**Background**

Rescue and survey teams fly small FPV drones to drop supplies where nobody can walk. The supplies travel in plain cylindrical canisters. The teams need a servo-driven payload release that screws under the drone, holds one canister and drops it on command. A small 3D-print workshop will make and sell it.

**Goals**

- Hold a canister of 55 mm diameter and up to 1 kg, with its axis parallel to the drone's plate.
- Keep hold through manoeuvres of 3 g.
- Stay shut if power is lost.
- Let go on command, also during a 3 g pull.
- Be reloaded by one person, without tools.

**Constraints**

- Mass: 40 g at most, lead included.
- Size while holding a canister: 50 mm along the canister, 90 mm across it and 70 mm down from the plate, lead excluded.
- Mounting: a flat plate 2 mm thick with four 2.7 mm holes, 20 mm apart along the canister and 44 mm across it.
- Supply: 4.8 to 6 V, 1 A at most.
- Signal: one spare channel with a 1 to 2 ms pulse, on a three-way plug at 2.54 mm pitch.
- Environment: outdoors in dry weather, full sun, up to 60 °C.
- Volume: 300 a year. This is a cheap product, and the price decides many sales.
- The workshop has no budget for moulds. One person assembles at a bench with hand tools.

## Design

### What the canister asks of the latch

At 3 g a 1 kg canister pulls with 30 N. The release must carry that without power, yet a small servo must still be able to let go. Those two demands settle most of the design. The 40 g limit settles the rest, since a useful micro servo already takes about 12 g.

### One door under the canister

A fixed cradle takes the upper half of the canister and a hinged door the lower half. Two half doors meeting underneath would need a second hinge. They would also put the latch at the lowest point, far from the drone, with a servo on a moving door or a linkage down to it. With one door, hinge and latch both sit at the split, level with the canister's axis.

The servo can't hold the door directly. The hinge is 29.8 mm from the canister's centre, so 3 g asks for 30 N x 29.8 mm = 0.89 N m. The servo stalls at 0.16 N m. The load has to rest on a latch.

The servo's shaft lies parallel to the bore. Case, horn and roller pin then take 32 mm along it, within the cradle's 40 mm.

### A roller just past dead centre

The latch is 64 mm from the hinge and carries 30 x 29.8 / 64 = 14 N at 3 g. I estimate 3 N more from the squeeze on the canister, so I work with 17 N.

A sliding pin could hold this. It needs a guide, a link and a hole that lines up each time, and it does nothing to pull the door shut. A roller on a 14 mm servo horn needs none of these. It runs up a lip on the door, draws the door onto the cradle and drops behind a ridge.

The slope behind the ridge decides the torque. A plain 40° flank would press on the roller with 17 / cos 40° = 22 N, 27° off the horn's line. With friction of 0.3 in the roller's bore, letting go takes 22 N x 14 mm x (sin 27° + 0.3 x 0.85/1.3) = 0.20 N m, which is more than stall. So the roller gets its own seat at 18°, while the latched horn leans 13°. The load, 17 / cos 18° = 18 N, then acts 5° past dead centre, toward closing:

- Holding: 18 x 14 x sin 5° = 0.02 N m, in the closing direction. If the gears creep, this pull dies out about 5° further in, before the roller reaches the hook's stem.
- Letting go: 18 x 14 x (sin 5° + 0.196) = 0.07 N m at the start, and with sin 9° it is 0.09 N m just before the ridge. The shells' give may raise this to 0.10 N m, which is an estimate to be tested.

A metal-geared 12 g servo covers that. One with half the torque would have no sure margin. The chosen servo's normal rating is 0.053 N m, so a release at 3 g is a short overload.

The roller runs on a plain 1.7 mm steel pin, which passes right through the horn. An M1.2 nut holds it from behind, on a thread that lies clear of the bending. The nut stops against the pin's shoulder, so it can't pinch the roller. The pin is a cantilever, and 18 N x 3.1 mm on its full section gives about 120 MPa. A screw of that size has a root of about 1.2 mm and would see some 330 MPa. The pin presses on the edge of its hole with about 45 MPa, which is much for the plastic horn sold with the servo and little for aluminium. So the horn is aluminium, though it costs more.

### Keeping the hook under the roller

The hook is 7.8 mm wide. Under the hollow its lip is 2.5 mm thick. The load and the seat's side push bend the lip there with about 46 N mm, and 46 / (7.8 x 2.5² / 6) gives about 6 MPa, against some 40 MPa at yield for ASA at room temperature.

The shell beyond the hook, with its thin skin, is the softer part, and its stress has yet to be worked out. A loaded half shell deepens and draws its free edge inward, away from the roller. A tooth on the cradle, 2.8 mm high, stands in a notch behind the hook with 0.2 mm of play and stops that. I estimate that the door gapes 1.9 mm at 3 g. Below its chamfer the tooth has 2.3 mm, so only 0.4 mm stays engaged; if a loaded sample gapes further, the tooth must grow.

### Thin skins with ribs

A plain 3 mm half shell would weigh 273 mm² x 40 mm x 1.07 g/cm³ = 11.7 g, before hook and hinge. I pocket both halves from inside to a skin of about 1 mm and leave rims, a spine and diagonals at the full 3 mm. The diagonals resist twist, which matters because the hook sits 7 mm off the middle. The whole door comes to about 7 g and the cradle to about 11 g.

The door's spine stands 0.4 mm into the bore to take up the latch's play on a 55 mm canister.

The cradle's base is 50 mm wide, with a hollow tunnel under each flank. The given screw pattern falls under these flanks, where there is depth for 6.5 mm pilots in 5 mm bosses. M2.5 x 5 self-tapping screws enter 3 mm through the plate, and M2.5 x 8 enter 6 mm.

### Printing both shells on end

At 300 a year a mould doesn't pay, so both shells are filament prints. ASA stands sun and about 70 °C; PLA softens near the brief's 60 °C.

Both stand on the end where the servo's lead comes out. The beads then run round the bore and along the hook, in line with the load. Hidden ledges, such as the far rim and the roller's seat, rise on 45° ramps and need no support. The sleeve, the hook and the raised knuckles begin in mid-air and do need it.

The roller is brass, turned in one set-up. Everything else is bought, with the roller's pin turned to order.

### A hinge that can't be clamped

Two 2 x 14 mm self-tapping screws run free in 2.3 mm bores in the cradle's knuckles and cut their threads in the door's. They are driven until the head stands 1.1 mm off, so they don't pinch the door. At 3 g the hinge carries 16 N and about 3 N from the squeeze. The roller's seat lies 8.4 mm off the middle, so one screw takes 19 / 2 + 17 x 8.4 / 35 = 14 N.

A falling canister needs the door to swing a little under 90°. Lugs stop it at 150°, with the door still 15 mm below the drone's plate.

### Lead, assembly and service

The servo's lead already ends in the three-way socket. A pulse of 1.1 ms latches and 1.9 ms lets go, which leaves trim at both ends. The channel's failsafe should be set to latched.

1. Feed the plug through the sleeve, slide in the servo and drive its two ear screws.
2. Fit the door and both hinge screws.
3. Drill the horn's end hole out to 1.7 mm, put the pin through roller and horn, and drive its nut up to the shoulder with threadlocker. The roller keeps 0.2 mm of end play.
4. Centre the servo, press the horn on 35° out from latched and fit its screw.
5. Fold and tape the lead.

To change the servo, take the release off the plate and open the door, which uncovers the ear screw behind the hook.

### Check against the brief

- **55 mm, 1 kg, 3 g:** missed along the canister, where 3 g pulls with 30 N against an estimated 4 N of friction. Away from the plate and sideways it is to be tested, above all the roller's pin and the thin shell beside the hook.
- **Shut without power:** to be tested with a loaded sample. The load turns the horn toward closing, but only by a few degrees.
- **Release at 3 g:** 0.07 to 0.10 N m against 0.16 N m at stall; to be tested at 4.8 V.
- **Reloading:** open until the canister's collars close by hand; for the rest, hold the door shut by hand and command the latch.
- **Mass:** met without the collars, about 32 g by adding up the pieces, which leaves over 7 g for the collars and the four mounting screws; to be weighed with them.
- **Size while holding:** met without the collars, 44.8 mm over the hinge screws' heads, 77.5 mm across and 61 mm down. Both collars together must fit in the 5.2 mm left along the canister.
- **Mounting:** met, 20 x 44 mm.
- **Supply and signal:** the plug and pulse are met. The current at stall is about 0.8 A on 5 V, so 0.8 x 6 / 5 = 0.96 A on 6 V; with so little margin to 1 A it is to be tested.
- **Sun and 60 °C:** ASA suits the sun, but near-black shells get hotter than the air and have only about 10 °C in hand. The latch under load at 60 °C is to be tested in full sun, and a paler ASA chosen if it creeps. The servo's own limit has to be asked of its maker.
- **300 a year, no moulds, hand tools:** met.
- **Cheap:** not costed as a whole; the servo, horn, turned parts, printing and collars have to be priced before release.

Weak spots, which I accept except where a change is named (the model still lacks the collars):

- Only friction holds the canister along the bore, an estimated 4 N. A smooth 1 kg canister can slide in a dive, so before any release is sold it needs a stiff collar clamped round it by hand at each end, outside the hinge screws' heads and thin enough for the 3 mm between canister and plate. How so narrow a collar closes by hand and still grips with 30 N has yet to be worked out. With 30 N along the bore, the collared canister must be tested both to hold and to drop.
- A canister a few tenths of a millimetre under size sits loose. The teams have yet to be asked for the canisters' tolerance, and the spine's height must follow from it.
- The latch hangs on one cantilevered pin. If the pin gives way or its nut works loose the canister drops, so samples must be tested under load and vibration before any release is sold.
- The stop lugs are sized for an empty door only. A falling canister can fling the door against them, so they must be tried in drops at 3 g and thickened if they crack.
- The servo isn't sealed, and no switch reports that the door is shut.

design.py (build123d, millimetres) builds the pieces and their assembly, and ends with product, the parts list, where each made piece names the folder of its shop programs. Its other words: bodies: what moves as one, the first standing still; joints: a tree, each at 0 in the pose drawn; after: joints that move first; holds_by: the pair that keeps a setting, or hand, or load; stops: copies that meet at the end of a range; cables: drawn only; order: each copy with the way it comes from, and how far; show: about six seconds of the product at work; stands: false if it is held, hung or bolted down; mounted: what a wall, door or bench holds; part_of: the larger machine; in_place: wound, tied or threaded where it sits; carries: the load of its use; yearly: how many are made in a year; spec: the ratings, loads, sizes and flows of such a product; drives: what moves each axis; tools: tool points with their payload.

FILE: design.py
"""Clamshell payload release for a drone: a printed cradle and door, latched by a roller on a micro servo's horn.

It stands on its base here and flies the other way up. X runs along the bore, Y from the servo to the hinge.
"""
from math import radians, sin, sqrt, tan

from build123d import *


# Tube, shared by cradle and door
LENGTH = 40
OUTER_R = 30.5
BORE_R = 27.5
AXIS_Z = OUTER_R
SKIN = 1  # wall between the ribs
RIM = 1.2  # full wall at each end
EDGE_BREAK = 0.3
CORNER_CUT = 2  # both ends of the latch edge
RAIL = 2  # full wall along the latch edge
RAMP_ANGLE = 45  # both shells are printed standing on their +X end, and hidden ledges that face that way rise on a ramp

# Ribs; their sides stand square to the wall, and angles round the bore count from the spine
DIAGONAL_W = 1.6  # along X
DIAGONAL_ANGLE = 34  # from the Y axis, seen square to the base
RIB_W = 1
RING_R = 5.5
GUSSET_ANGLE = 57  # beyond this, diagonal and rim run together as one wide rim
TAPER_W, TAPER_ANGLE = 1.4, 6  # the pocket between them narrows to its tip
DOOR_RIB_W = 1.6  # a hoop round the middle of the door
GRIP, GRIP_ANGLE = 0.4, 15  # the door's spine stands into the bore, with a ramp at each end, and takes up the latch's play on the load

# Base
BASE_W = 50
BASE_CORNER_R = 0.8
BASE_BLEND_R = 6  # where the side walls run into the tube
TUNNEL_WALL, TUNNEL_CORNER_R, TUNNEL_TOP_R = 1.1, 0.4, 0.7
FLOOR_W = 22.2  # flat floor between the tunnels
FLOOR_T = 0.9  # it lies against the drone's plate
STEP_H, STEP_R = 1.9, 2  # up from the floor onto a tunnel's roof
SHELF_Z, SHELF_R, SHELF_COVE_R = 9.6, 2, 0.5  # the roof rounds over the tunnel's top into a shelf, which meets the side wall
MOUNT_PITCH_X, MOUNT_PITCH_Y = 20, 44  # where the flanks are deep; the drone's plate is drilled 2.7 to suit
MOUNT_PILOT_D, MOUNT_PILOT_DEPTH = 2.1, 6.5  # for blunt M2.5 self-tapping screws, 5 or 8 long through a 2 mm plate
MOUNT_BOSS_D = 5

# Tooth on the cradle's latch edge, in a notch behind the hook: it keeps the hook in line with the roller
TOOTH_L, TOOTH_T, TOOTH_H = 7.5, 1.5, 2.8
TOOTH_CHAMFER = 0.5  # lead-in on its outer face
TOOTH_PLAY = 0.2

# Hinge
HINGE_Y = 29.8
KNUCKLE_R = 2.4
KNUCKLE_L = 5  # the cradle's, one at each end
KNUCKLE_GAP = 0.45
KNUCKLE_PLAY = 0.4  # each end of the door's knuckle
PIVOT_D = 2.3  # the screw turns in the cradle, and its thread grips in the door
HINGE_SCREW_L = 14
HINGE_HEAD_GAP = 1.1  # the screw is driven to this depth, so its head can't clamp the hinge
HINGE_PILOT_DEPTH = 9
HINGE_RAIL = 3.6  # full wall of the door above its knuckle
HINGE_SKIN, HINGE_BLEND = 1.5, 12  # above that rail the skin starts this thick, and thins out at this height
DOOR_OPEN = 150  # here the stop lugs meet, before the walls do
STOP_FROM, STOP_TO = 6.5, 8.5  # the lugs' faces, from the hinge's axis
STOP_X, STOP_W, STOP_H, STOP_FOOT = 14.5, 6.5, 2.5, 1.5  # near the knuckles; each lug spreads toward the wall

# Stock self-tapping pan-head screws, threaded up to the head: thread, head diameter, head height, pitch
MAIN_SCREW = (2, 3.4, 1.3, 0.63)  # hinge and servo ears
PILOT_D = 1.7  # for the main screws
LEAD_IN = 0.3

# Micro servo, ES08MA class; heights from the underside of its ears
SERVO_X, SERVO_Y, SHAFT_Z = 1.2, -37.4, 22.3
CASE_L, CASE_W, CASE_CORNER_R = 23, 11.5, 0.8
CASE_TOP, CASE_BOTTOM = 5.5, -15.3
SHAFT_FROM_END = 5.5
CASE_MID = SHAFT_FROM_END - CASE_L / 2
SEAMS = (-1.5, -11.6)  # the first lies in the sleeve
SEAM = 0.15
EARS_L, EAR_T, EAR_PITCH, EAR_HOLE_D = 31.8, 1.6, 28, 2.1
EAR_SCREW_L = 8
EAR_PILOT_DEPTH = 7.5
TOWER_D, TOWER_TOP = 10.9, 9
LOBE_D, LOBE_X = 5.4, -5.9
PIN_BOSS_D, PIN_BOSS_H = 2, 1.2
PIN_END_D, PIN_END_H, PIN_END_X = 1.2, 0.3, -12.2
CAP_SLOPE_L, CAP_SLOPE_H, CAP_CHAMFER = 4.3, 2.1, 0.9
GATE_D, GATE_X = 1.4, -8.5
OUTLET_W, OUTLET_DEPTH, OUTLET_TOP = 3.9, 2, -11.9
OUTLET_HOOD_L = 1.3
CASE_SCREW = (1.2, 2, 0.8)  # thread, head diameter, head height
CASE_SCREW_INSET = 1.1
CASE_SCREW_SEATS = (-12.2, -14.5)  # at the lead's end and at the motor's
CASE_POCKET_D = 2.6
JOURNAL_D, COLLAR_TOP, NECK_D = 4.4, 10.1, 4
JOURNAL_DEPTH, JOURNAL_PLAY = 4, 0.05
SPLINE_D, SPLINE_ROOT_D, SPLINE_TOP = 3.9, 3.5, 13.1
SPLINE_TEETH, SPLINE_PLAY = 20, 0.01
SERVO_TRAVEL = 180

# Sleeve round the servo
SLEEVE_L, SLEEVE_H, SLEEVE_Y = 10.2, 32.2, -45.3
SLEEVE_SLOPE_Y = -35.2  # from here its top falls to the latch edge
SLEEVE_CORNER_R, SLEEVE_CHAMFER = 1.2, 0.5
WINDOW_PLAY = 0.25  # each side
WEB_WALL = 1.2  # round the opening between sleeve and cradle, and the pockets under the servo
EAR_BOSS_W = 4  # between those pockets

# Horn and roller; heights as for the servo
HORN_LEAN = 13  # latched, past upright toward the door
HORN_REACH = 14
HUB_D, HUB_BOTTOM, HORN_TOP = 6.9, 10.7, 15.3
ARM_T, ARM_ROOT_W, ARM_TIP_R = 2.3, 5.6, 1.9
ARM_HOLE_D = 1.7  # for the roller's pin
THRUST_D, THRUST_H = 2.2, 0.3  # a low swelling round the hole, which the roller runs against
HORN_SCREW_D, HORN_SCREW_L = 2, 4  # ISO 7045 M2 x 4
HORN_SCREW_HEAD = (4, 1.6)
HORN_SCREW_SEAT, HORN_SCREW_HOLE_D, HORN_RECESS_D = 14.1, 2.2, 4.6
OUTPUT_THREAD_DEPTH = 4.5
ROLLER_D, ROLLER_L, ROLLER_CHAMFER = 2.6, 6, 0.1
ROLLER_BORE = 1.8
ROLLER_PLAY = 0.1  # each end, left by the length of the pin's shank
ROLLER_PIN_D = ARM_HOLE_D  # a close fit in the horn
ROLLER_SHANK_L = ARM_T + THRUST_H + ROLLER_L + 2 * ROLLER_PLAY  # plain, from the head to the back of the horn
ROLLER_PIN_L = 10.2  # under the head, with the threaded end
ROLLER_PIN_SLOT = 0.5  # width and depth, for a screwdriver
ROLLER_NUT = (1.2, 3, 1, 0.25)  # thread, width across flats, height, pitch
ROLLER_PIN_HEAD = (2.5, 1.1)  # diameter, height; no wider than the roller, it passes over the hook

# Hook on the door; Y and Z from the bore's axis
HOOK_X, HOOK_W = -11, 7.8
HOOK_TIP_Y, HOOK_TOP, HOOK_TIP_T = -39.4, 4.2, 0.9
HOOK_HEEL_Y = -36.3  # its underside is level with the door's edge as far as here
RIDGE_LEAN = 8  # the horn's lean where the roller, coming up the lip from the tip, has drawn the door onto the cradle
FLANK_ANGLE = 40  # from the ridge down into the hollow
SEAT_ANGLE = HORN_LEAN + 5  # the roller's seat in the hollow, just past dead centre toward closing
SEAT_W, SEAT_T = 5.2, 1.5  # it ends short of the pin's head
HOLLOW_R, HEEL_R, HOOK_EDGE_R = 1.5, 2, 0.4
STEM_Y, STEM_TOP, STEM_R = -31.4, 5.2, 1

# Lead, tape and JR socket (three ways at 2.54)
WIRE_D = 1.2
TAPE_L, TAPE_T, TAPE_LAP = 10.5, 0.5, 0.2
TAPE_AT, TAPE_TURN = (57.3, -34.9, 18.9), (-20, 11, 6.5)  # roll, dip, swing
PLUG_L, PLUG_W, PLUG_T, PLUG_PITCH = 14.3, 7.8, 2.6, 2.54
PLUG_COLLAR_L, PLUG_COLLAR_STEP, PLUG_KEY = 4.6, 0.25, 0.5
PLUG_CAVITY, PLUG_NOSE, PLUG_PIN_HOLE = 1.7, 0.8, 1
PLUG_WINDOW_X, PLUG_WINDOW_L, PLUG_LATCH_L, PLUG_LATCH_W = 6, 4.8, 2.8, 0.8
PLUG_RECESS = 0.3
CONTACT_L, CONTACT_W, CONTACT_T = 10.5, 1.6, 0.2
PLUG_XY, PLUG_TURN = (94.2, -34.5), (-46, 16, -3)  # roll, dip, swing
# The middle wire's way between outlet, tape and socket: x, y, z, and the ribbon's roll
LEAD_TO_TAPE = [(18.5, -37.5, 30.1, -3), (23.5, -37, 30.3, -14), (33, -36, 27.5, -24), (42, -35.4, 24.1, -25)]
OUTER_LOOP = [(72, -31.9, 18.8, -22), (82, -30.1, 19.1, -22), (90, -28.7, 18.5, -22), (95.6, -28.3, 18, -23),
              (99.8, -28.7, 16.7, -23), (102, -29.2, 14.1, -24), (102.2, -29.6, 11.3, -25), (100.8, -30.1, 8.8, -26),
              (98.1, -30.4, 7.3, -28), (93.9, -30.9, 7.5, -29), (87.9, -32.3, 9.4, -30), (79, -33.3, 12.7, -28),
              (70, -33.7, 15.7, -24)]
INNER_LOOP = [(42, -36.5, 21.9, -25), (34.1, -37.4, 24.1, -27), (28.6, -37.9, 25.4, -27), (24.7, -38.3, 25.3, -27),
              (22.1, -39.3, 23.8, -27), (21, -40.6, 21.3, -26), (21.8, -41.8, 18.5, -25), (24.4, -42.5, 16.5, -24),
              (28.6, -42.7, 16.1, -24), (34, -41.4, 17, -24), (41.9, -38.5, 18.3, -24)]
LEAD_TO_PLUG = [(72, -34.9, 14.1, -24), (83, -34.7, 10.3, -36)]

# Places that follow from the sizes
SERVO_MID_Z = SHAFT_Z + CASE_MID
EAR_HOLES = [(SERVO_Y, SERVO_MID_Z + side * EAR_PITCH / 2) for side in (-1, 1)]
MOUNT_HOLES = [(i * MOUNT_PITCH_X / 2, j * MOUNT_PITCH_Y / 2) for i in (-1, 1) for j in (-1, 1)]
RIB_DEPTH = 2 * (OUTER_R - BORE_R)  # past the floor of the deepest pocket
RELIEF_R = KNUCKLE_R + KNUCKLE_GAP
DOOR_KNUCKLE_L = LENGTH - 2 * (KNUCKLE_L + KNUCKLE_PLAY)
CASE_SCREWS = [(CASE_MID + end * (CASE_L / 2 - CASE_SCREW_INSET), side * (CASE_W / 2 - CASE_SCREW_INSET), seat)
               for end, seat in zip((1, -1), CASE_SCREW_SEATS) for side in (-1, 1)]
ROLLER_TOP = HORN_TOP - ARM_T - THRUST_H - ROLLER_PLAY
TRACK_R = HORN_REACH - ROLLER_D / 2  # the roller's inner side sweeps this circle about the servo's shaft
RIDGE = Vector(SERVO_Y, SHAFT_Z - AXIS_Z) + Vector(0, TRACK_R).rotate(Axis.Z, -RIDGE_LEAN)
TOOTH_X = HOOK_X + HOOK_W / 2
ON_FLOOR = (Align.CENTER, Align.CENTER, Align.MIN)
HANGING = (Align.CENTER, Align.CENTER, Align.MAX)


def on_circle(radius, y):
    """How far above or below the bore's axis a circle about it passes y."""
    return sqrt(radius ** 2 - y ** 2)


def corners_near(sketch, *spots):
    """The corners of a sketch that lie nearest to these points."""
    return [sketch.vertices().sort_by_distance((*spot, 0))[0] for spot in spots]


def ledge_section(width):
    """A ledge of this width along the bore's face, with its ramp toward +X; Y points into the wall."""
    with BuildSketch() as section:
        Polygon((-width, -SKIN), (0, -SKIN), (0, 0), (RIB_DEPTH / tan(radians(RAMP_ANGLE)), RIB_DEPTH), (-width, RIB_DEPTH), align=None)
    return section.sketch


def web(rows):
    """A rib that stands square to the wall, through rows of an angle round the bore and two places along it."""
    with BuildPart() as rib:
        for angle, x0, x1 in rows:
            with BuildSketch(Plane.XZ.rotated((angle, 0, 0))):
                with Locations((x0, BORE_R - SKIN)):
                    Rectangle(x1 - x0, SKIN + RIB_DEPTH, align=Align.MIN)
        loft()
    return rib.part


def diagonal_x(angle):
    """Where along the bore the middle of a diagonal lies, at this angle round it."""
    return BORE_R * sin(radians(angle)) * tan(radians(DIAGONAL_ANGLE))


def pockets(section, hooped=False):
    """The room in a half shell that arches over the X axis, less its rims and ribs: four diagonals, a spine, and a ring, or a pad on a hoop."""
    inner_x = LENGTH / 2 - RIM
    with BuildPart() as ribs:
        # One diagonal, the wide rim that it runs into, and the taper of the pocket between them
        add(web([(a, diagonal_x(a) - DIAGONAL_W / 2, diagonal_x(a) + DIAGONAL_W / 2) for a in range(5, 100, 10)]))
        add(web([(a, diagonal_x(a), LENGTH / 2) for a in (GUSSET_ANGLE, (GUSSET_ANGLE + 90) / 2, 90)]))
        add(web([(GUSSET_ANGLE - TAPER_ANGLE, inner_x, LENGTH / 2), (GUSSET_ANGLE, inner_x - TAPER_W, LENGTH / 2)]))
        mirror(about=Plane.XZ)
        mirror(about=Plane.YZ)

        # Spine and ring
        with BuildSketch():
            Rectangle(LENGTH, RIB_W)
            Circle(RING_R)
        extrude(amount=OUTER_R)
        if not hooped:
            Cylinder(RING_R - RIB_W, BORE_R + RIB_DEPTH, align=ON_FLOOR, mode=Mode.SUBTRACT)
    with BuildPart() as room:
        with BuildSketch(Plane.YZ):
            add(section)
        extrude(amount=inner_x, both=True)

        # A ramp under the far rim, and the hoop on a ramp of its own
        with BuildSketch():
            with Locations((-inner_x, BORE_R)):
                add(ledge_section(RIM))
            if hooped:
                with Locations((DOOR_RIB_W / 2, BORE_R)):
                    add(ledge_section(DOOR_RIB_W))
        revolve(axis=Axis.X, mode=Mode.SUBTRACT)
        add(ribs.part, mode=Mode.SUBTRACT)
    return room.part


def corner_cuts(split_z):
    """Two wedges that take the corners off the latch edge."""
    with BuildPart() as wedges:
        with BuildSketch(Plane.XZ.offset(BORE_R - SKIN)):
            with Locations((-LENGTH / 2, split_z), (LENGTH / 2, split_z)):
                RegularPolygon(CORNER_CUT, 4)
        extrude(amount=OUTER_R - BORE_R + 2 * SKIN)
    return wedges.part


def knuckle(length):
    """A length of the hinge along X, its ends chamfered to lead the halves together."""
    with BuildPart() as barrel:
        Cylinder(KNUCKLE_R, length, rotation=(0, 90, 0))
        chamfer(barrel.edges().filter_by(GeomType.CIRCLE), LEAD_IN)
    return barrel.part


def stop_lugs(split_z, side):
    """Two lugs behind the hinge, on the door (side 1) or the cradle (-1); their faces lie in a plane through its axis."""
    face = Vector(1, 0).rotate(Axis.Z, side * DOOR_OPEN / 2)
    near, far = (Vector(HINGE_Y, 0) + face * reach for reach in (STOP_FROM, STOP_TO))
    feet = [(on_circle(OUTER_R - SKIN / 2, z), z) for z in (far.Y + side * STOP_FOOT, near.Y - side * STOP_FOOT)]
    with BuildPart() as lugs:
        with BuildSketch(Plane.YZ):
            with Locations((0, split_z)):
                Polygon(*[near, far, *feet][::side], align=None)
        extrude(amount=LENGTH / 2, both=True)
        with BuildSketch(Plane.XY.offset(split_z)):
            with Locations(*[(end * STOP_X, OUTER_R - SKIN / 2) for end in (-1, 1)]):
                Trapezoid(STOP_W + SKIN, STOP_H + SKIN / 2, RAMP_ANGLE, align=(Align.CENTER, Align.MIN))
        revolve(axis=Axis((0, 0, split_z), (1, 0, 0)), mode=Mode.INTERSECT)
    return lugs.part


def tooth_section(play=0.0):
    """The tooth, or with play its notch, seen from the servo's side."""
    with BuildSketch() as section:
        with Locations((TOOTH_X, 0)):
            Trapezoid(TOOTH_L + 4 * play, TOOTH_H + 2 * play, RAMP_ANGLE, align=(Align.CENTER, Align.MIN))
    return section.sketch


def cradle_pocket_section():
    """The inside of the cradle's skin: a flat floor, a step onto each tunnel's roof, a rounded shelf, and the round flanks."""
    side_y = BASE_W / 2 - TUNNEL_WALL
    step = (FLOOR_W / 2, FLOOR_T + STEP_H)
    shelf = (on_circle(OUTER_R, AXIS_Z - SHELF_Z), SHELF_Z)
    cove = (side_y, SHELF_Z)
    flank = (side_y, AXIS_Z - on_circle(OUTER_R - SKIN, side_y))
    with BuildSketch() as section:
        with BuildLine():
            Polyline((0, AXIS_Z), (0, FLOOR_T), (step[0], FLOOR_T), step)
            RadiusArc(step, shelf, -OUTER_R)
            Polyline(shelf, cove, flank)
            RadiusArc(flank, (OUTER_R - SKIN, AXIS_Z), SKIN - OUTER_R)
            Line((OUTER_R - SKIN, AXIS_Z), (0, AXIS_Z))
        make_face()
        fillet(corners_near(section, step), STEP_R)
        fillet(corners_near(section, shelf), SHELF_R)
        fillet(corners_near(section, cove), SHELF_COVE_R)
        mirror(about=Plane.YZ)
        with Locations((-OUTER_R, AXIS_Z)):
            Rectangle(OUTER_R, 2 * RAIL, mode=Mode.SUBTRACT)
    return section.sketch


def make_cradle():
    side_y = BASE_W / 2 - TUNNEL_WALL
    window_y = SERVO_Y + CASE_W / 2 + WINDOW_PLAY
    with BuildPart() as cradle:
        # Trough on a flat base
        with BuildSketch(Plane.YZ) as trough:
            with Locations((0, AXIS_Z)):
                Circle(OUTER_R)
                Rectangle(2 * OUTER_R, OUTER_R, align=(Align.CENTER, Align.MIN), mode=Mode.SUBTRACT)
            Rectangle(BASE_W, AXIS_Z, align=(Align.CENTER, Align.MIN))
            fillet(corners_near(trough, (-BASE_W / 2, 0), (BASE_W / 2, 0)), BASE_CORNER_R)
            blend_z = AXIS_Z - on_circle(OUTER_R, BASE_W / 2)
            fillet(corners_near(trough, (-BASE_W / 2, blend_z), (BASE_W / 2, blend_z)), BASE_BLEND_R)
            with Locations((0, AXIS_Z)):
                Circle(BORE_R, mode=Mode.SUBTRACT)
        extrude(amount=LENGTH / 2, both=True)
        chamfer(cradle.edges().filter_by(Axis.X).group_by(Axis.Z)[-1].sort_by(Axis.Y)[0], EDGE_BREAK)

        # A tunnel under each flank
        with BuildSketch(Plane.YZ) as tunnels:
            with Locations((0, TUNNEL_WALL)):
                Rectangle(side_y, AXIS_Z / 2, align=Align.MIN)
            with Locations((0, AXIS_Z)):
                Circle(OUTER_R + TUNNEL_WALL, mode=Mode.SUBTRACT)
            *feet, top = tunnels.vertices().sort_by(Axis.Y)
            fillet(feet, TUNNEL_CORNER_R)
            fillet(corners_near(tunnels, (top.X, top.Y)), TUNNEL_TOP_R)
            mirror(about=Plane.YZ)
        extrude(amount=LENGTH / 2, both=True, mode=Mode.SUBTRACT)

        # Bosses in the tunnels for the drone's screws, each on a ramp from the side wall
        boss_h = (BASE_W - TUNNEL_WALL - MOUNT_PITCH_Y) / 2
        ramp_foot = Vector(MOUNT_BOSS_D / 2, 0).rotate(Axis.Z, -RAMP_ANGLE)
        ramp_top = (ramp_foot.X + (boss_h - ramp_foot.Y) / tan(radians(RAMP_ANGLE)), boss_h)
        with BuildSketch(Plane.XY.offset(TUNNEL_WALL / 2)):
            with GridLocations(MOUNT_PITCH_X, 0, 2, 1):
                with Locations((0, MOUNT_PITCH_Y / 2)):
                    Circle(MOUNT_BOSS_D / 2)
                    Polygon((-MOUNT_BOSS_D / 2, 0), ramp_foot, ramp_top, (-MOUNT_BOSS_D / 2, boss_h), align=None)
            mirror(about=Plane.XZ)
        extrude(amount=AXIS_Z - on_circle(OUTER_R, side_y))
        with Locations((0, 0, AXIS_Z)):
            Cylinder(BORE_R, LENGTH, rotation=(0, 90, 0), mode=Mode.SUBTRACT)

        # Pockets between the ribs, which are symmetric both ways
        upturned = Location((0, AXIS_Z), 180) * cradle_pocket_section()
        with Locations(Location((0, 0, AXIS_Z), (180, 0, 0))):
            add(pockets(upturned), mode=Mode.SUBTRACT)

        # Sleeve for the servo, on a hollow web
        with BuildPart(mode=Mode.PRIVATE) as sleeve:
            with BuildSketch(Plane.YZ.offset(SERVO_X)) as band:
                Polygon((SLEEVE_Y, 0), (-side_y, 0), (-side_y, AXIS_Z - EDGE_BREAK), (-OUTER_R, AXIS_Z - EDGE_BREAK),
                        (SLEEVE_SLOPE_Y, SLEEVE_H), (SLEEVE_Y, SLEEVE_H), align=None)
                fillet(corners_near(band, (SLEEVE_Y, 0), (SLEEVE_Y, SLEEVE_H), (SLEEVE_SLOPE_Y, SLEEVE_H)), SLEEVE_CORNER_R)
            extrude(amount=SLEEVE_L)
            chamfer([e for e in sleeve.edges().group_by(Axis.X)[-1] if e.center().Y < -OUTER_R], SLEEVE_CHAMFER)
            with BuildSketch(Plane.YZ.offset(SERVO_X)):
                with Locations((SERVO_Y, SERVO_MID_Z)):
                    RectangleRounded(CASE_W + 2 * WINDOW_PLAY, CASE_L + 2 * WINDOW_PLAY, CASE_CORNER_R)
            extrude(amount=SLEEVE_L, mode=Mode.SUBTRACT)
            chamfer(sleeve.faces().sort_by(Axis.X)[0].inner_wires()[0].edges(), LEAD_IN)
            with BuildSketch(Plane.YZ.offset(SERVO_X)) as opening:
                with Locations((window_y + WEB_WALL, WEB_WALL)):
                    Rectangle(-BASE_W / 2 - window_y - WEB_WALL, AXIS_Z - WEB_WALL, align=Align.MIN)
                with Locations((0, AXIS_Z)):
                    Circle(OUTER_R + EDGE_BREAK, mode=Mode.SUBTRACT)
                fillet(opening.vertices(), TUNNEL_CORNER_R)
            extrude(amount=SLEEVE_L, mode=Mode.SUBTRACT)
            with BuildSketch(Plane.XY.offset(WEB_WALL)):
                with Locations((SERVO_X + SLEEVE_L / 2, SERVO_Y)):
                    Rectangle(SLEEVE_L - 2 * WEB_WALL, CASE_W + 2 * WINDOW_PLAY)
                    Rectangle(SLEEVE_L, EAR_BOSS_W, mode=Mode.SUBTRACT)
            extrude(amount=SERVO_MID_Z, mode=Mode.SUBTRACT)
            with Locations((0, 0, AXIS_Z)):
                Cylinder(OUTER_R - SKIN / 2, LENGTH, rotation=(0, 90, 0), mode=Mode.SUBTRACT)
        add(sleeve.part)

        # Hinge: room for the door's knuckle between two of its own
        with Locations((0, HINGE_Y, AXIS_Z)):
            Cylinder(RELIEF_R, LENGTH - 2 * KNUCKLE_L, rotation=(0, 90, 0), mode=Mode.SUBTRACT)
            with GridLocations(LENGTH - KNUCKLE_L, 0, 2, 1):
                add(knuckle(KNUCKLE_L))
        add(stop_lugs(AXIS_Z, -1))

        # Latch edge
        add(corner_cuts(AXIS_Z), mode=Mode.SUBTRACT)
        with BuildSketch(Plane((0, -BORE_R, AXIS_Z), x_dir=(1, 0, 0), z_dir=(0, -1, 0))):
            add(tooth_section())
        extrude(amount=TOOTH_T)
        chamfer(cradle.edges(Select.LAST).group_by(Axis.Z)[-1].sort_by(Axis.Y)[0], TOOTH_CHAMFER)

        # Holes
        for end in (-1, 1):
            with Locations(Plane((end * LENGTH / 2, HINGE_Y, AXIS_Z), z_dir=(end, 0, 0))):
                CounterSinkHole(PIVOT_D / 2, PIVOT_D / 2 + LEAD_IN, KNUCKLE_L, 90)
        with Locations(*[Plane((SERVO_X, y, z), z_dir=(-1, 0, 0)) for y, z in EAR_HOLES]):
            CounterSinkHole(PILOT_D / 2, PILOT_D / 2 + LEAD_IN, EAR_PILOT_DEPTH, 90)
        with Locations(*[Plane((x, y, 0), z_dir=(0, 0, -1)) for x, y in MOUNT_HOLES]):
            CounterSinkHole(MOUNT_PILOT_D / 2, MOUNT_PILOT_D / 2 + LEAD_IN, MOUNT_PILOT_DEPTH, 90)
    return cradle.part


def hook_section():
    """A J: its lip has one flat top, rising from the tip to a ridge, and behind that a flank falls into the round hollow."""
    root_y = SKIN / 2 - on_circle(OUTER_R, STEM_TOP)
    hollow = (STEM_Y, RIDGE.Y - (STEM_Y - RIDGE.X) * tan(radians(FLANK_ANGLE)))
    heel = (HOOK_HEEL_Y, 0)
    tip = [(HOOK_TIP_Y, HOOK_TOP - HOOK_TIP_T), (HOOK_TIP_Y, HOOK_TOP)]
    ridge = (RIDGE.X, RIDGE.Y)
    with BuildSketch() as section:
        Polygon(*tip[::-1], heel, (root_y, 0), (root_y, STEM_TOP), (STEM_Y, STEM_TOP), hollow, ridge, align=None)
        fillet(corners_near(section, heel), HEEL_R)
        fillet(corners_near(section, *tip, ridge), HOOK_EDGE_R)
        fillet(corners_near(section, hollow), HOLLOW_R)
        fillet(corners_near(section, (STEM_Y, STEM_TOP)), STEM_R)
    return section.sketch


def roller_seat():
    """A slope in the hook's hollow, under the roller: it leaves the ridge on a tangent and runs down to the stem."""
    ridge = hook_section().edges().filter_by(GeomType.CIRCLE).sort_by_distance(RIDGE)[0]
    top = ridge.arc_center + Vector(0, HOOK_EDGE_R).rotate(Axis.Z, -SEAT_ANGLE)
    down = Vector(0, 1, 0).rotate(Axis.X, -SEAT_ANGLE)
    with BuildPart() as seat:
        with BuildSketch(Plane((HOOK_X, top.X, top.Y), x_dir=(1, 0, 0), z_dir=down)):
            Polygon((0, 0), (SEAT_W, 0), (SEAT_W + SEAT_T / tan(radians(RAMP_ANGLE)), SEAT_T), (0, SEAT_T), align=None)
        extrude(amount=(STEM_Y - top.X) / down.Y)
    return seat.part


def make_door():
    with BuildPart() as door:
        # Half shell
        with BuildSketch(Plane.YZ):
            Circle(OUTER_R)
            Circle(BORE_R, mode=Mode.SUBTRACT)
            Rectangle(2 * OUTER_R, OUTER_R, align=(Align.CENTER, Align.MAX), mode=Mode.SUBTRACT)
        extrude(amount=LENGTH / 2, both=True)
        chamfer(door.edges().filter_by(GeomType.CIRCLE).group_by(SortBy.RADIUS)[-1], EDGE_BREAK)

        # Hook
        with BuildSketch(Plane.YZ.offset(HOOK_X)):
            add(hook_section())
        extrude(amount=HOOK_W)
        add(roller_seat())

        # Pockets between two rails
        with BuildSketch(mode=Mode.PRIVATE) as section:
            Circle(OUTER_R - SKIN)
            with Locations((0, RAIL)):
                Rectangle(2 * OUTER_R, 2 * OUTER_R, align=(Align.CENTER, Align.MAX), mode=Mode.SUBTRACT)
            with Locations((OUTER_R, 0)):
                Rectangle(OUTER_R, 2 * HINGE_RAIL, mode=Mode.SUBTRACT)
            Polygon((on_circle(OUTER_R - HINGE_SKIN, HINGE_RAIL), HINGE_RAIL), (OUTER_R, HINGE_RAIL), (OUTER_R, HINGE_BLEND),
                    (on_circle(OUTER_R - SKIN, HINGE_BLEND), HINGE_BLEND), align=None, mode=Mode.SUBTRACT)
        with BuildPart(mode=Mode.PRIVATE) as room:
            add(pockets(section.sketch, hooped=True))
            with BuildSketch(Plane.XZ):
                with Locations((TOOTH_X, 0)):
                    Trapezoid(HOOK_W + STEM_TOP, STEM_TOP, RAMP_ANGLE, align=(Align.CENTER, Align.MIN))
            extrude(amount=OUTER_R, mode=Mode.SUBTRACT)
        add(room.part, mode=Mode.SUBTRACT)

        # The spine's grip on the load
        with BuildSketch(Plane.XZ):
            with Locations((0, BORE_R + GRIP)):
                Trapezoid(LENGTH - 2 * RIM, 2 * GRIP, GRIP_ANGLE, rotation=180, align=(Align.CENTER, Align.MIN))
        extrude(amount=RIB_W / 2, both=True)

        # Hinge: one long knuckle between the cradle's two
        with Locations((0, HINGE_Y, 0)):
            with GridLocations((LENGTH + DOOR_KNUCKLE_L) / 2, 0, 2, 1):
                Cylinder(RELIEF_R, KNUCKLE_L + KNUCKLE_PLAY, rotation=(0, 90, 0), mode=Mode.SUBTRACT)
            add(knuckle(DOOR_KNUCKLE_L))
        add(stop_lugs(0, 1))
        for end in (-1, 1):
            with Locations(Plane((end * DOOR_KNUCKLE_L / 2, HINGE_Y, 0), z_dir=(end, 0, 0))):
                Hole(PILOT_D / 2, HINGE_PILOT_DEPTH)
                Cone(PILOT_D / 2, PILOT_D / 2 + LEAD_IN, LEAD_IN, align=HANGING, mode=Mode.SUBTRACT)

        # Latch edge
        add(corner_cuts(0), mode=Mode.SUBTRACT)
        with BuildSketch(Plane.XZ):
            add(tooth_section(TOOTH_PLAY))
        extrude(amount=BORE_R + TOOTH_T + TOOTH_PLAY, mode=Mode.SUBTRACT)
    return door.part


def make_roller():
    with BuildPart() as roller:
        with BuildSketch():
            Circle(ROLLER_D / 2)
        extrude(amount=ROLLER_L)
        chamfer(roller.edges().filter_by(GeomType.CIRCLE), ROLLER_CHAMFER)
        Hole(ROLLER_BORE / 2)
    return roller.part


def pan_screw(d, head_d, head_h, length, pointed):
    """Cross-recessed pan head on z = 0, shank toward -z."""
    tip_l, tip_r = (d, d / 10) if pointed else (d / 8, d * 3 / 8)
    with BuildPart() as screw:
        with BuildSketch(Plane.XZ) as half:
            Polygon((0, -length), (tip_r, -length), (d / 2, tip_l - length), (d / 2, 0), (head_d / 2, 0),
                    (head_d / 2, head_h), (0, head_h), align=None)
            fillet(corners_near(half, (head_d / 2, head_h)), head_h * 0.6)
        revolve(axis=Axis.Z)
        with BuildSketch(Plane.XZ, Plane.YZ):
            Polygon((-head_d * 0.3, head_h), (-head_d / 10, head_h / 5), (head_d / 10, head_h / 5), (head_d * 0.3, head_h), align=None)
        extrude(amount=head_d / 15, both=True, mode=Mode.SUBTRACT)
    return screw.part


def make_servo_case():
    """The servo as sold, with the heads of its four case screws."""
    screw_head = pan_screw(*CASE_SCREW, CASE_SCREW[0], pointed=False)
    with BuildPart() as case:
        # Top case, middle case and the cap with its sloping end
        with BuildSketch(Plane.XZ):
            Polygon((SHAFT_FROM_END - CASE_L, CASE_BOTTOM), (SHAFT_FROM_END - CAP_SLOPE_L, CASE_BOTTOM),
                    (SHAFT_FROM_END, CASE_BOTTOM + CAP_SLOPE_H), (SHAFT_FROM_END, CASE_TOP), (SHAFT_FROM_END - CASE_L, CASE_TOP), align=None)
        extrude(amount=CASE_W / 2, both=True)
        chamfer([e for e in case.edges().filter_by(Plane.XZ) if CASE_BOTTOM + SEAM < e.center().Z < CASE_BOTTOM + CAP_SLOPE_H], CAP_CHAMFER)
        with BuildSketch():
            with Locations((CASE_MID, 0)):
                RectangleRounded(CASE_L, CASE_W, CASE_CORNER_R)
        extrude(amount=-CASE_BOTTOM, both=True, mode=Mode.INTERSECT)
        chamfer(case.edges().group_by(Axis.Z)[-1], SEAM)
        with BuildSketch(*[Plane.XY.offset(z) for z in SEAMS]):
            with Locations((CASE_MID, 0)):
                Rectangle(EARS_L, 2 * CASE_W)
                RectangleRounded(CASE_L - 2 * SEAM, CASE_W - 2 * SEAM, CASE_CORNER_R - SEAM, mode=Mode.SUBTRACT)
        extrude(amount=SEAM, mode=Mode.SUBTRACT)

        # Ears
        with BuildSketch():
            with Locations((CASE_MID, 0)):
                RectangleRounded(EARS_L, CASE_W, CASE_CORNER_R)
                with GridLocations(EAR_PITCH, 0, 2, 1):
                    Circle(EAR_HOLE_D / 2, mode=Mode.SUBTRACT)
        extrude(amount=EAR_T)

        # Gear tower, with the seats of the two gear pins
        with BuildSketch(Plane.XY.offset(CASE_TOP - SEAM)):
            Circle(TOWER_D / 2)
            with Locations((LOBE_X, 0)):
                Circle(LOBE_D / 2)
        extrude(amount=TOWER_TOP - CASE_TOP + SEAM)
        fillet(case.edges().group_by(Axis.Z)[-1], EDGE_BREAK)
        with Locations((LOBE_X, 0, TOWER_TOP)):
            Cylinder(PIN_BOSS_D / 2, PIN_BOSS_H, align=ON_FLOOR)
        with Locations((PIN_END_X, 0, CASE_TOP)):
            Cylinder(PIN_END_D / 2, PIN_END_H, align=ON_FLOOR)
        with Locations((0, 0, TOWER_TOP)):
            Cylinder((JOURNAL_D + JOURNAL_PLAY) / 2, JOURNAL_DEPTH, align=HANGING, mode=Mode.SUBTRACT)

        # Cap: the lead's outlet, the gate mark, and a screw in each corner pocket
        with Locations((SHAFT_FROM_END, 0, OUTLET_TOP)):
            Box(2 * OUTLET_DEPTH, OUTLET_W, OUTLET_TOP - CASE_BOTTOM, align=HANGING, mode=Mode.SUBTRACT)
            Box(2 * SEAM, OUTLET_W, OUTLET_HOOD_L, align=ON_FLOOR)
        with Locations((GATE_X, 0, CASE_BOTTOM)):
            Cylinder(GATE_D / 2, EDGE_BREAK, align=ON_FLOOR, mode=Mode.SUBTRACT)
        for x, y, seat in CASE_SCREWS:
            outward = Vector(1 if x > CASE_MID else -1, 1 if y > 0 else -1) * CASE_POCKET_D / 2
            with BuildSketch(Plane.XY.offset(seat)):
                with Locations(Vector(x, y) + outward):
                    RectangleRounded(2 * CASE_POCKET_D, 2 * CASE_POCKET_D, CASE_POCKET_D / 2)
            extrude(amount=CASE_BOTTOM - seat, mode=Mode.SUBTRACT)
            with Locations(Location((x, y, seat), (180, 0, 0))):
                add(screw_head)
    return case.part


def spline_section(play=0.0):
    with BuildSketch() as section:
        radii = [(SPLINE_ROOT_D if k % 2 else SPLINE_D) / 2 + play for k in range(2 * SPLINE_TEETH)]
        Polygon(*[Vector(r, 0).rotate(Axis.Z, k * 180 / SPLINE_TEETH) for k, r in enumerate(radii)], align=None)
    return section.sketch


def make_servo_output():
    with BuildPart() as output:
        with Locations((0, 0, TOWER_TOP - JOURNAL_DEPTH)):
            Cylinder(JOURNAL_D / 2, COLLAR_TOP - TOWER_TOP + JOURNAL_DEPTH, align=ON_FLOOR)
        chamfer(output.edges().sort_by(Axis.Z)[-1], SEAM)
        with Locations((0, 0, COLLAR_TOP)):
            Cylinder(NECK_D / 2, HUB_BOTTOM - COLLAR_TOP, align=ON_FLOOR)
        with BuildSketch(Plane.XY.offset(HUB_BOTTOM)):
            add(spline_section())
        extrude(amount=SPLINE_TOP - HUB_BOTTOM)
        with Locations((0, 0, SPLINE_TOP)):
            Hole(HORN_SCREW_D / 2, OUTPUT_THREAD_DEPTH)
    return output.part


def make_horn():
    with BuildPart() as horn:
        with Locations((0, 0, HUB_BOTTOM)):
            Cylinder(HUB_D / 2, HORN_TOP - HUB_BOTTOM, align=ON_FLOOR)
        with BuildSketch(Plane.XY.offset(HORN_TOP)):
            Polygon((0, -ARM_ROOT_W / 2), (HORN_REACH, -ARM_TIP_R), (HORN_REACH, ARM_TIP_R), (0, ARM_ROOT_W / 2), align=None)
            with Locations((HORN_REACH, 0)):
                Circle(ARM_TIP_R)
        extrude(amount=-ARM_T)
        with Locations((HORN_REACH, 0, HORN_TOP - ARM_T)):
            Cone(THRUST_D / 2, THRUST_D / 2 + THRUST_H, THRUST_H, align=HANGING)
        with Locations((HORN_REACH, 0, HORN_TOP)):
            Hole(ARM_HOLE_D / 2)
        with BuildSketch(Plane.XY.offset(HUB_BOTTOM)):
            add(spline_section(play=SPLINE_PLAY))
        extrude(amount=SPLINE_TOP - HUB_BOTTOM, mode=Mode.SUBTRACT)
        with Locations((0, 0, HUB_BOTTOM)):
            Cone(SPLINE_D / 2 + LEAD_IN, SPLINE_D / 2 - LEAD_IN, 2 * LEAD_IN, align=ON_FLOOR, mode=Mode.SUBTRACT)
        with Locations((0, 0, HORN_TOP)):
            CounterBoreHole(HORN_SCREW_HOLE_D / 2, HORN_RECESS_D / 2, HORN_TOP - HORN_SCREW_SEAT)
    return horn.part


def make_hinge_screw():
    return pan_screw(*MAIN_SCREW[:3], HINGE_SCREW_L, pointed=True)


def make_ear_screw():
    return pan_screw(*MAIN_SCREW[:3], EAR_SCREW_L, pointed=True)


def make_roller_pin():
    """Slotted head on z = 0, plain shank toward -z, and a thinner threaded end."""
    with BuildPart() as pin:
        Cylinder(ROLLER_PIN_D / 2, ROLLER_SHANK_L, align=HANGING)
        Cylinder(ROLLER_NUT[0] / 2, ROLLER_PIN_L, align=HANGING)
        Cylinder(ROLLER_PIN_HEAD[0] / 2, ROLLER_PIN_HEAD[1], align=ON_FLOOR)
        for end in (0, -1):
            chamfer(pin.edges().group_by(Axis.Z)[end], EDGE_BREAK)
        with Locations((0, 0, ROLLER_PIN_HEAD[1])):
            Box(ROLLER_PIN_HEAD[0], ROLLER_PIN_SLOT, ROLLER_PIN_SLOT, align=HANGING, mode=Mode.SUBTRACT)
    return pin.part


def make_roller_nut():
    d, across_flats, height, _ = ROLLER_NUT
    with BuildPart() as nut:
        with BuildSketch():
            RegularPolygon(across_flats / 2, 6, major_radius=False)
            Circle(d / 2, mode=Mode.SUBTRACT)
        extrude(amount=height)
    return nut.part


def make_horn_screw():
    return pan_screw(HORN_SCREW_D, *HORN_SCREW_HEAD, HORN_SCREW_L, pointed=False)


def make_plug():
    """JR socket housing along x; the wires enter at x = 0, and the latch windows face +z."""
    with BuildPart() as plug:
        with BuildSketch(Plane.YZ) as nose:
            Rectangle(PLUG_W, PLUG_T)
            chamfer(nose.vertices().group_by(Axis.Y)[0], PLUG_KEY)
        extrude(amount=PLUG_L)
        with BuildSketch(Plane.YZ):
            with Locations((0, -PLUG_COLLAR_STEP / 2)):
                Rectangle(PLUG_W + PLUG_COLLAR_STEP, PLUG_T + PLUG_COLLAR_STEP)
        extrude(amount=PLUG_COLLAR_L)
        for size, depth in ((PLUG_CAVITY, PLUG_L - PLUG_NOSE), (PLUG_PIN_HOLE, PLUG_L)):
            with BuildSketch(Plane.YZ):
                with GridLocations(PLUG_PITCH, 0, 3, 1):
                    Rectangle(size, size)
            extrude(amount=depth, mode=Mode.SUBTRACT)
        with BuildSketch():
            with Locations((PLUG_WINDOW_X, 0)):
                with GridLocations(0, PLUG_PITCH, 1, 3):
                    Rectangle(PLUG_WINDOW_L, PLUG_CAVITY, align=(Align.MIN, Align.CENTER))
                    Rectangle(PLUG_LATCH_L, PLUG_LATCH_W, align=(Align.MIN, Align.CENTER), mode=Mode.SUBTRACT)
        extrude(amount=PLUG_T / 2, mode=Mode.SUBTRACT)
        with Locations((PLUG_WINDOW_X + PLUG_WINDOW_L / 2, 0, PLUG_T / 2)):
            Box(PLUG_WINDOW_L, PLUG_W, PLUG_RECESS, align=HANGING, mode=Mode.SUBTRACT)
    return plug.part


def make_plug_contact():
    """Crimp socket for a 0.64 square pin."""
    with BuildPart() as contact:
        with BuildSketch(Plane.YZ):
            Rectangle(CONTACT_W, PLUG_CAVITY)
            Rectangle(CONTACT_W - 2 * CONTACT_T, PLUG_CAVITY - 2 * CONTACT_T, mode=Mode.SUBTRACT)
        extrude(amount=CONTACT_L)
    return contact.part


def make_tape():
    """Wound tight round three layers of the lead; its end laps over the top."""
    inside = 3 * WIRE_D
    with BuildPart() as tape:
        with BuildSketch(Plane.YZ):
            RectangleRounded(inside + 2 * TAPE_T, inside + 2 * TAPE_T, WIRE_D / 2 + TAPE_T)
            with Locations((0, inside / 2 + TAPE_T + TAPE_LAP)):
                Rectangle(inside / 2, TAPE_T + TAPE_LAP, align=Align.MAX)
            RectangleRounded(inside, inside, WIRE_D / 2, mode=Mode.SUBTRACT)
        extrude(amount=TAPE_L / 2, both=True)
    return tape.part


def turned(roll, dip, swing):
    return Rot(Z=swing) * Rot(Y=dip) * Rot(X=roll)


SERVO = Location(Plane((SERVO_X, SERVO_Y, SHAFT_Z), x_dir=(0, 0, 1), z_dir=(-1, 0, 0)))
HORN = SERVO * Rot(Z=HORN_LEAN)
ROLLER = HORN * Pos(HORN_REACH, 0, ROLLER_TOP - ROLLER_L)
TAPE = Pos(TAPE_AT) * turned(*TAPE_TURN)
PLUG_DROP = (turned(*PLUG_TURN) * make_plug()).bounding_box().min.Z
PLUG = Pos(*PLUG_XY, -PLUG_DROP) * turned(*PLUG_TURN)
CONTACT_X = PLUG_L - PLUG_NOSE - CONTACT_L


def wire(k):
    """The way of one wire of the flat lead: k is -1 for brown, 0 for red and 1 for yellow."""
    def free(points):
        return [(Pos(x, y, z) * Rot(X=roll) * Pos(Y=k * WIRE_D)).position for x, y, z, roll in points]

    def taped(layer, way):
        return [(TAPE * Pos(end * way * TAPE_L / 2, k * WIRE_D, layer * WIRE_D)).position for end in (-1, 0, 1)]

    outlet = [(SERVO * Pos(SHAFT_FROM_END - depth, k * WIRE_D, z)).position
              for depth, z in ((WIRE_D * 0.6, OUTLET_TOP), (-WIRE_D / 2, CASE_BOTTOM + WIRE_D))]
    socket = [(PLUG * Pos(x, k * PLUG_PITCH)).position for x in (-2 * WIRE_D, WIRE_D, CONTACT_X + WIRE_D)]
    way = [*outlet, *free(LEAD_TO_TAPE), *taped(1, 1), *free(OUTER_LOOP), *taped(0, -1), *free(INNER_LOOP),
           *taped(-1, 1), *free(LEAD_TO_PLUG), *socket]
    legs = [b - a for a, b in zip(way, way[1:])]
    headings = [legs[0], *[a / a.length ** 2 + b / b.length ** 2 for a, b in zip(legs, legs[1:])], legs[-1]]
    return [["cradle", list(point), list(heading.normalized())] for point, heading in zip(way, headings)]

if __name__ == "__main__":
    hinge_screw, ear_screw, contact = make_hinge_screw(), make_ear_screw(), make_plug_contact()
    head_x = LENGTH / 2 + HINGE_HEAD_GAP
    assembly = Compound(children=[
        Location((0, 0, 0)) * make_cradle(),  # Cradle-1
        Location((0, 0, AXIS_Z)) * make_door(),  # Door-1
        Location((head_x, HINGE_Y, AXIS_Z), (0, 90, 0)) * hinge_screw,  # Hinge screw-1
        Location((-head_x, HINGE_Y, AXIS_Z), (0, -90, 0)) * hinge_screw,  # Hinge screw-2
        SERVO * make_servo_case(),  # Servo case-1
        HORN * make_servo_output(),  # Servo output-1
        *[SERVO * Pos(CASE_MID + end * EAR_PITCH / 2, 0, EAR_T) * ear_screw for end in (1, -1)],  # Ear screw
        HORN * make_horn(),  # Horn-1
        HORN * Pos(Z=HORN_SCREW_SEAT) * make_horn_screw(),  # Horn screw-1
        ROLLER * make_roller(),  # Roller-1
        ROLLER * Location((0, 0, -ROLLER_PLAY), (180, 0, 0)) * make_roller_pin(),  # Roller pin-1
        HORN * Pos(HORN_REACH, 0, HORN_TOP) * make_roller_nut(),  # Roller nut-1
        PLUG * make_plug(),  # Plug-1
        *[PLUG * Pos(CONTACT_X, k * PLUG_PITCH) * contact for k in (-1, 0, 1)],  # Plug contact
        TAPE * make_tape(),  # Tape-1
    ])


def self_tapping(size, length):
    d, head_d, _, pitch = size
    return {"bought": f"self-tapping screw PA{d} x {length}, cross-recessed pan head {head_d}, case-hardened", "material": "steel",
            "finish": "blackened steel", "threads": [{"male": True, "d": d, "pitch": -pitch, "from": [0, 0, 0], "to": [0, 0, -length]}]}


SERVO_UNIT = "hobby servo micro 12 g, metal gears, 4.8 to 6 V, 0.16 N m at 4.8 V (ES08MA II class)"
PLUG_UNIT = "JR servo plug, three sockets at 2.54, 3 A, on the servo's lead"
PRINTED = {"material": "ASA", "finish": "#26262a plastic"}
# The roller runs up the lip, draws the door onto the cradle, and passes the ridge onto its seat.
# The load then pulls nearly along the horn and a little toward closing, so the latch holds without power and lets go lightly.
LATCH_OVERTRAVEL = 5  # inward; the roller is over the hollow, and clear of the stem
LATCH_CLEAR = 30  # the roller has left the hook's tip
LATCH_MID = 35  # the horn goes on the spline here, to the nearest tooth, with the servo held at 1.5 ms
LATCH_OPEN = 2 * LATCH_MID
ROLLER_TURN = round(LATCH_CLEAR * TRACK_R / (ROLLER_D / 2))

product = {
    "name": "Servo drone payload release",
    "yearly": 300,
    "part_of": "drone",
    "pieces": {
        "Cradle": {"folder": "cradle", **PRINTED},
        "Door": {"folder": "door", **PRINTED},
        "Roller": {"folder": "roller", "material": "brass C360", "finish": "brass"},
        "Servo case": {"bought": SERVO_UNIT, "material": "PA6-GF30", "finish": "black plastic", "grams": 10.4},  # with its lead
        "Servo output": {"bought": SERVO_UNIT, "material": "brass", "finish": "brass", "grams": 0.7,
                         "threads": [{"male": False, "d": HORN_SCREW_D, "pitch": 0.4, "from": [0, 0, SPLINE_TOP],
                                      "to": [0, 0, SPLINE_TOP - OUTPUT_THREAD_DEPTH]}]},
        "Horn": {"bought": f"micro servo horn, aluminium, single arm, 20 teeth, end hole at {HORN_REACH} drilled out to {ARM_HOLE_D}",
                 "material": "aluminium 6061", "finish": "aluminium", "grams": 0.7},
        "Horn screw": {"bought": f"ISO7045 M{HORN_SCREW_D}x{HORN_SCREW_L}", "material": "steel", "finish": "nickel"},
        "Hinge screw": self_tapping(MAIN_SCREW, HINGE_SCREW_L),
        "Ear screw": self_tapping(MAIN_SCREW, EAR_SCREW_L),
        "Roller pin": {"bought": f"slotted pin {ROLLER_PIN_D} x {ROLLER_SHANK_L:.1f}, head {ROLLER_PIN_HEAD[0]}, end threaded M{ROLLER_NUT[0]}, turned to order",
                       "material": "steel", "finish": "steel",
                       "threads": [{"male": True, "d": ROLLER_NUT[0], "pitch": ROLLER_NUT[3], "from": [0, 0, -ROLLER_SHANK_L],
                                    "to": [0, 0, -ROLLER_PIN_L]}]},
        "Roller nut": {"bought": f"hexagon nut M{ROLLER_NUT[0]}, {ROLLER_NUT[1]} across flats", "material": "steel", "finish": "steel",
                       "threads": [{"male": False, "d": ROLLER_NUT[0], "pitch": ROLLER_NUT[3], "from": [0, 0, 0], "to": [0, 0, ROLLER_NUT[2]]}]},
        "Plug": {"bought": PLUG_UNIT, "material": "PA6", "finish": "black plastic", "grams": 0.2},
        "Plug contact": {"bought": PLUG_UNIT, "material": "phosphor bronze", "finish": "tin", "grams": 0.07},
        "Tape": {"bought": "acetate cloth harness tape, black", "material": "fabric", "finish": "#2a2a2c fabric", "grams": 0.05},
    },
    "bodies": {
        "cradle": ["Cradle-1"],
        "horn": ["Servo output-1", "Horn-1", "Horn screw-1", "Roller pin-1", "Roller nut-1"],
        "roller": ["Roller-1"],
        "door": ["Door-1", "Hinge screw-1", "Hinge screw-2"],
    },
    "joints": [
        {"name": "latch", "type": "hinge", "on": "cradle", "moves": "horn", "at": list((HORN * Pos(Z=TOWER_TOP)).position), "axis": [1, 0, 0],
         "range": [-LATCH_OVERTRAVEL, LATCH_MID + SERVO_TRAVEL / 2]},
        {"name": "roller", "type": "hinge", "on": "horn", "moves": "roller", "at": list((ROLLER * Pos(Z=ROLLER_L / 2)).position), "axis": [1, 0, 0]},
        # The door is shut by hand and held by the roller in its hook; once that is clear, the load opens it
        {"name": "door", "type": "hinge", "on": "cradle", "moves": "door", "at": [0, HINGE_Y, AXIS_Z], "axis": [-1, 0, 0],
         "range": [0, DOOR_OPEN], "after": {"latch": LATCH_OPEN}, "holds_by": "load"},
    ],
    "stops": [{"joint": "door", "at": at, "between": ["Door-1", "Cradle-1"]} for at in (0, DOOR_OPEN)],
    "drives": [{"joint": "latch", "by": ["Servo case-1", "Servo output-1"], "rated": 0.053, "peak": 0.16, "speed": 500}],  # rated: a third of stall
    "tools": [{"on": "Door-1", "at": [0, 0, AXIS_Z + BORE_R - GRIP], "payload_kg": 1}],
    # One rail: 5 V (4.8 to 6) from the drone's regulator, 0.2 A moving and 0.8 A at stall, on red, with brown as its return.
    # Yellow brings a 1 to 2 ms pulse at 50 Hz from a spare channel, 90 degrees in all: 1.1 ms latches and 1.9 ms lets go,
    # which leaves half a tooth of the spline to trim at each end. Controller, H-bridge, motor and potentiometer are inside the servo.
    # The wires are 26 AWG and the plug bears 3 A. There is no brake, switch or stop button.
    "cables": [{"d": WIRE_D, "finish": f"{colour} plastic", "through": wire(k)}
               for k, colour in ((-1, "#6b4a42"), (0, "#e0322c"), (1, "#f5b814"))],
    "order": [
        {"put": ["Cradle-1"]},
        {"put": ["Servo case-1", "Servo output-1"], "from": [-1, 0, 0], "travel": 40},
        {"put": ["Ear screw-1", "Ear screw-2"], "from": [-1, 0, 0], "travel": 30},
        {"put": ["Door-1"], "from": [0, 0, 1], "travel": 20},
        {"put": ["Hinge screw-1"], "from": [1, 0, 0], "travel": 20},
        {"put": ["Hinge screw-2"], "from": [-1, 0, 0], "travel": 20},
        {"group": "latch arm", "steps": [
            {"put": ["Horn-1"]},
            {"put": ["Roller-1"], "from": [1, 0, 0], "travel": 10},
            {"put": ["Roller pin-1"], "from": [1, 0, 0], "travel": 20},
            {"put": ["Roller nut-1"], "from": [-1, 0, 0], "travel": 10}]},
        {"put": ["@latch arm"], "from": [-1, 0, 0], "travel": 20},
        {"put": ["Horn screw-1"], "from": [-1, 0, 0], "travel": 15},
        # The plug comes crimped on the servo's lead, and goes through the sleeve ahead of the servo
        {"put": ["Plug-1", "Plug contact-1", "Plug contact-2", "Plug contact-3"], "from": [0, 0, 1], "travel": 20},
        {"put": ["Tape-1"], "in_place": "wound"},
    ],
    "show": [
        {"move": {"latch": LATCH_CLEAR, "roller": ROLLER_TURN}, "seconds": 0.6, "steady": True},
        {"move": {"latch": LATCH_OPEN}, "seconds": 0.7},
        {"move": {"door": 125}, "seconds": 1.5},
        {"move": {"door": 0}, "seconds": 1.9},
        {"move": {"latch": LATCH_CLEAR}, "seconds": 0.7},
        {"move": {"latch": 0, "roller": 0}, "seconds": 0.6, "steady": True},
    ],
    "stands": False,
    "mounted": ["Cradle-1"],  # screwed under the drone; its four screws are packed loose and left out
    "carries": [{"on": ["Door-1"], "newtons": 10, "way": [0, 0, 1]}],  # 1 kg, with the door underneath
    "spec": {"size": [None, 77.5, 61], "grams": 32.4, "volts": 5, "mates": [["Cradle-1", f"holes {MOUNT_PITCH_X} x {MOUNT_PITCH_Y}"]],
             "loads": [{"on": "Door-1", "newtons": 30, "way": [0, 0, 1], "at": [0, 0, AXIS_Z + BORE_R - GRIP]}]},  # the payload at 3 g
}
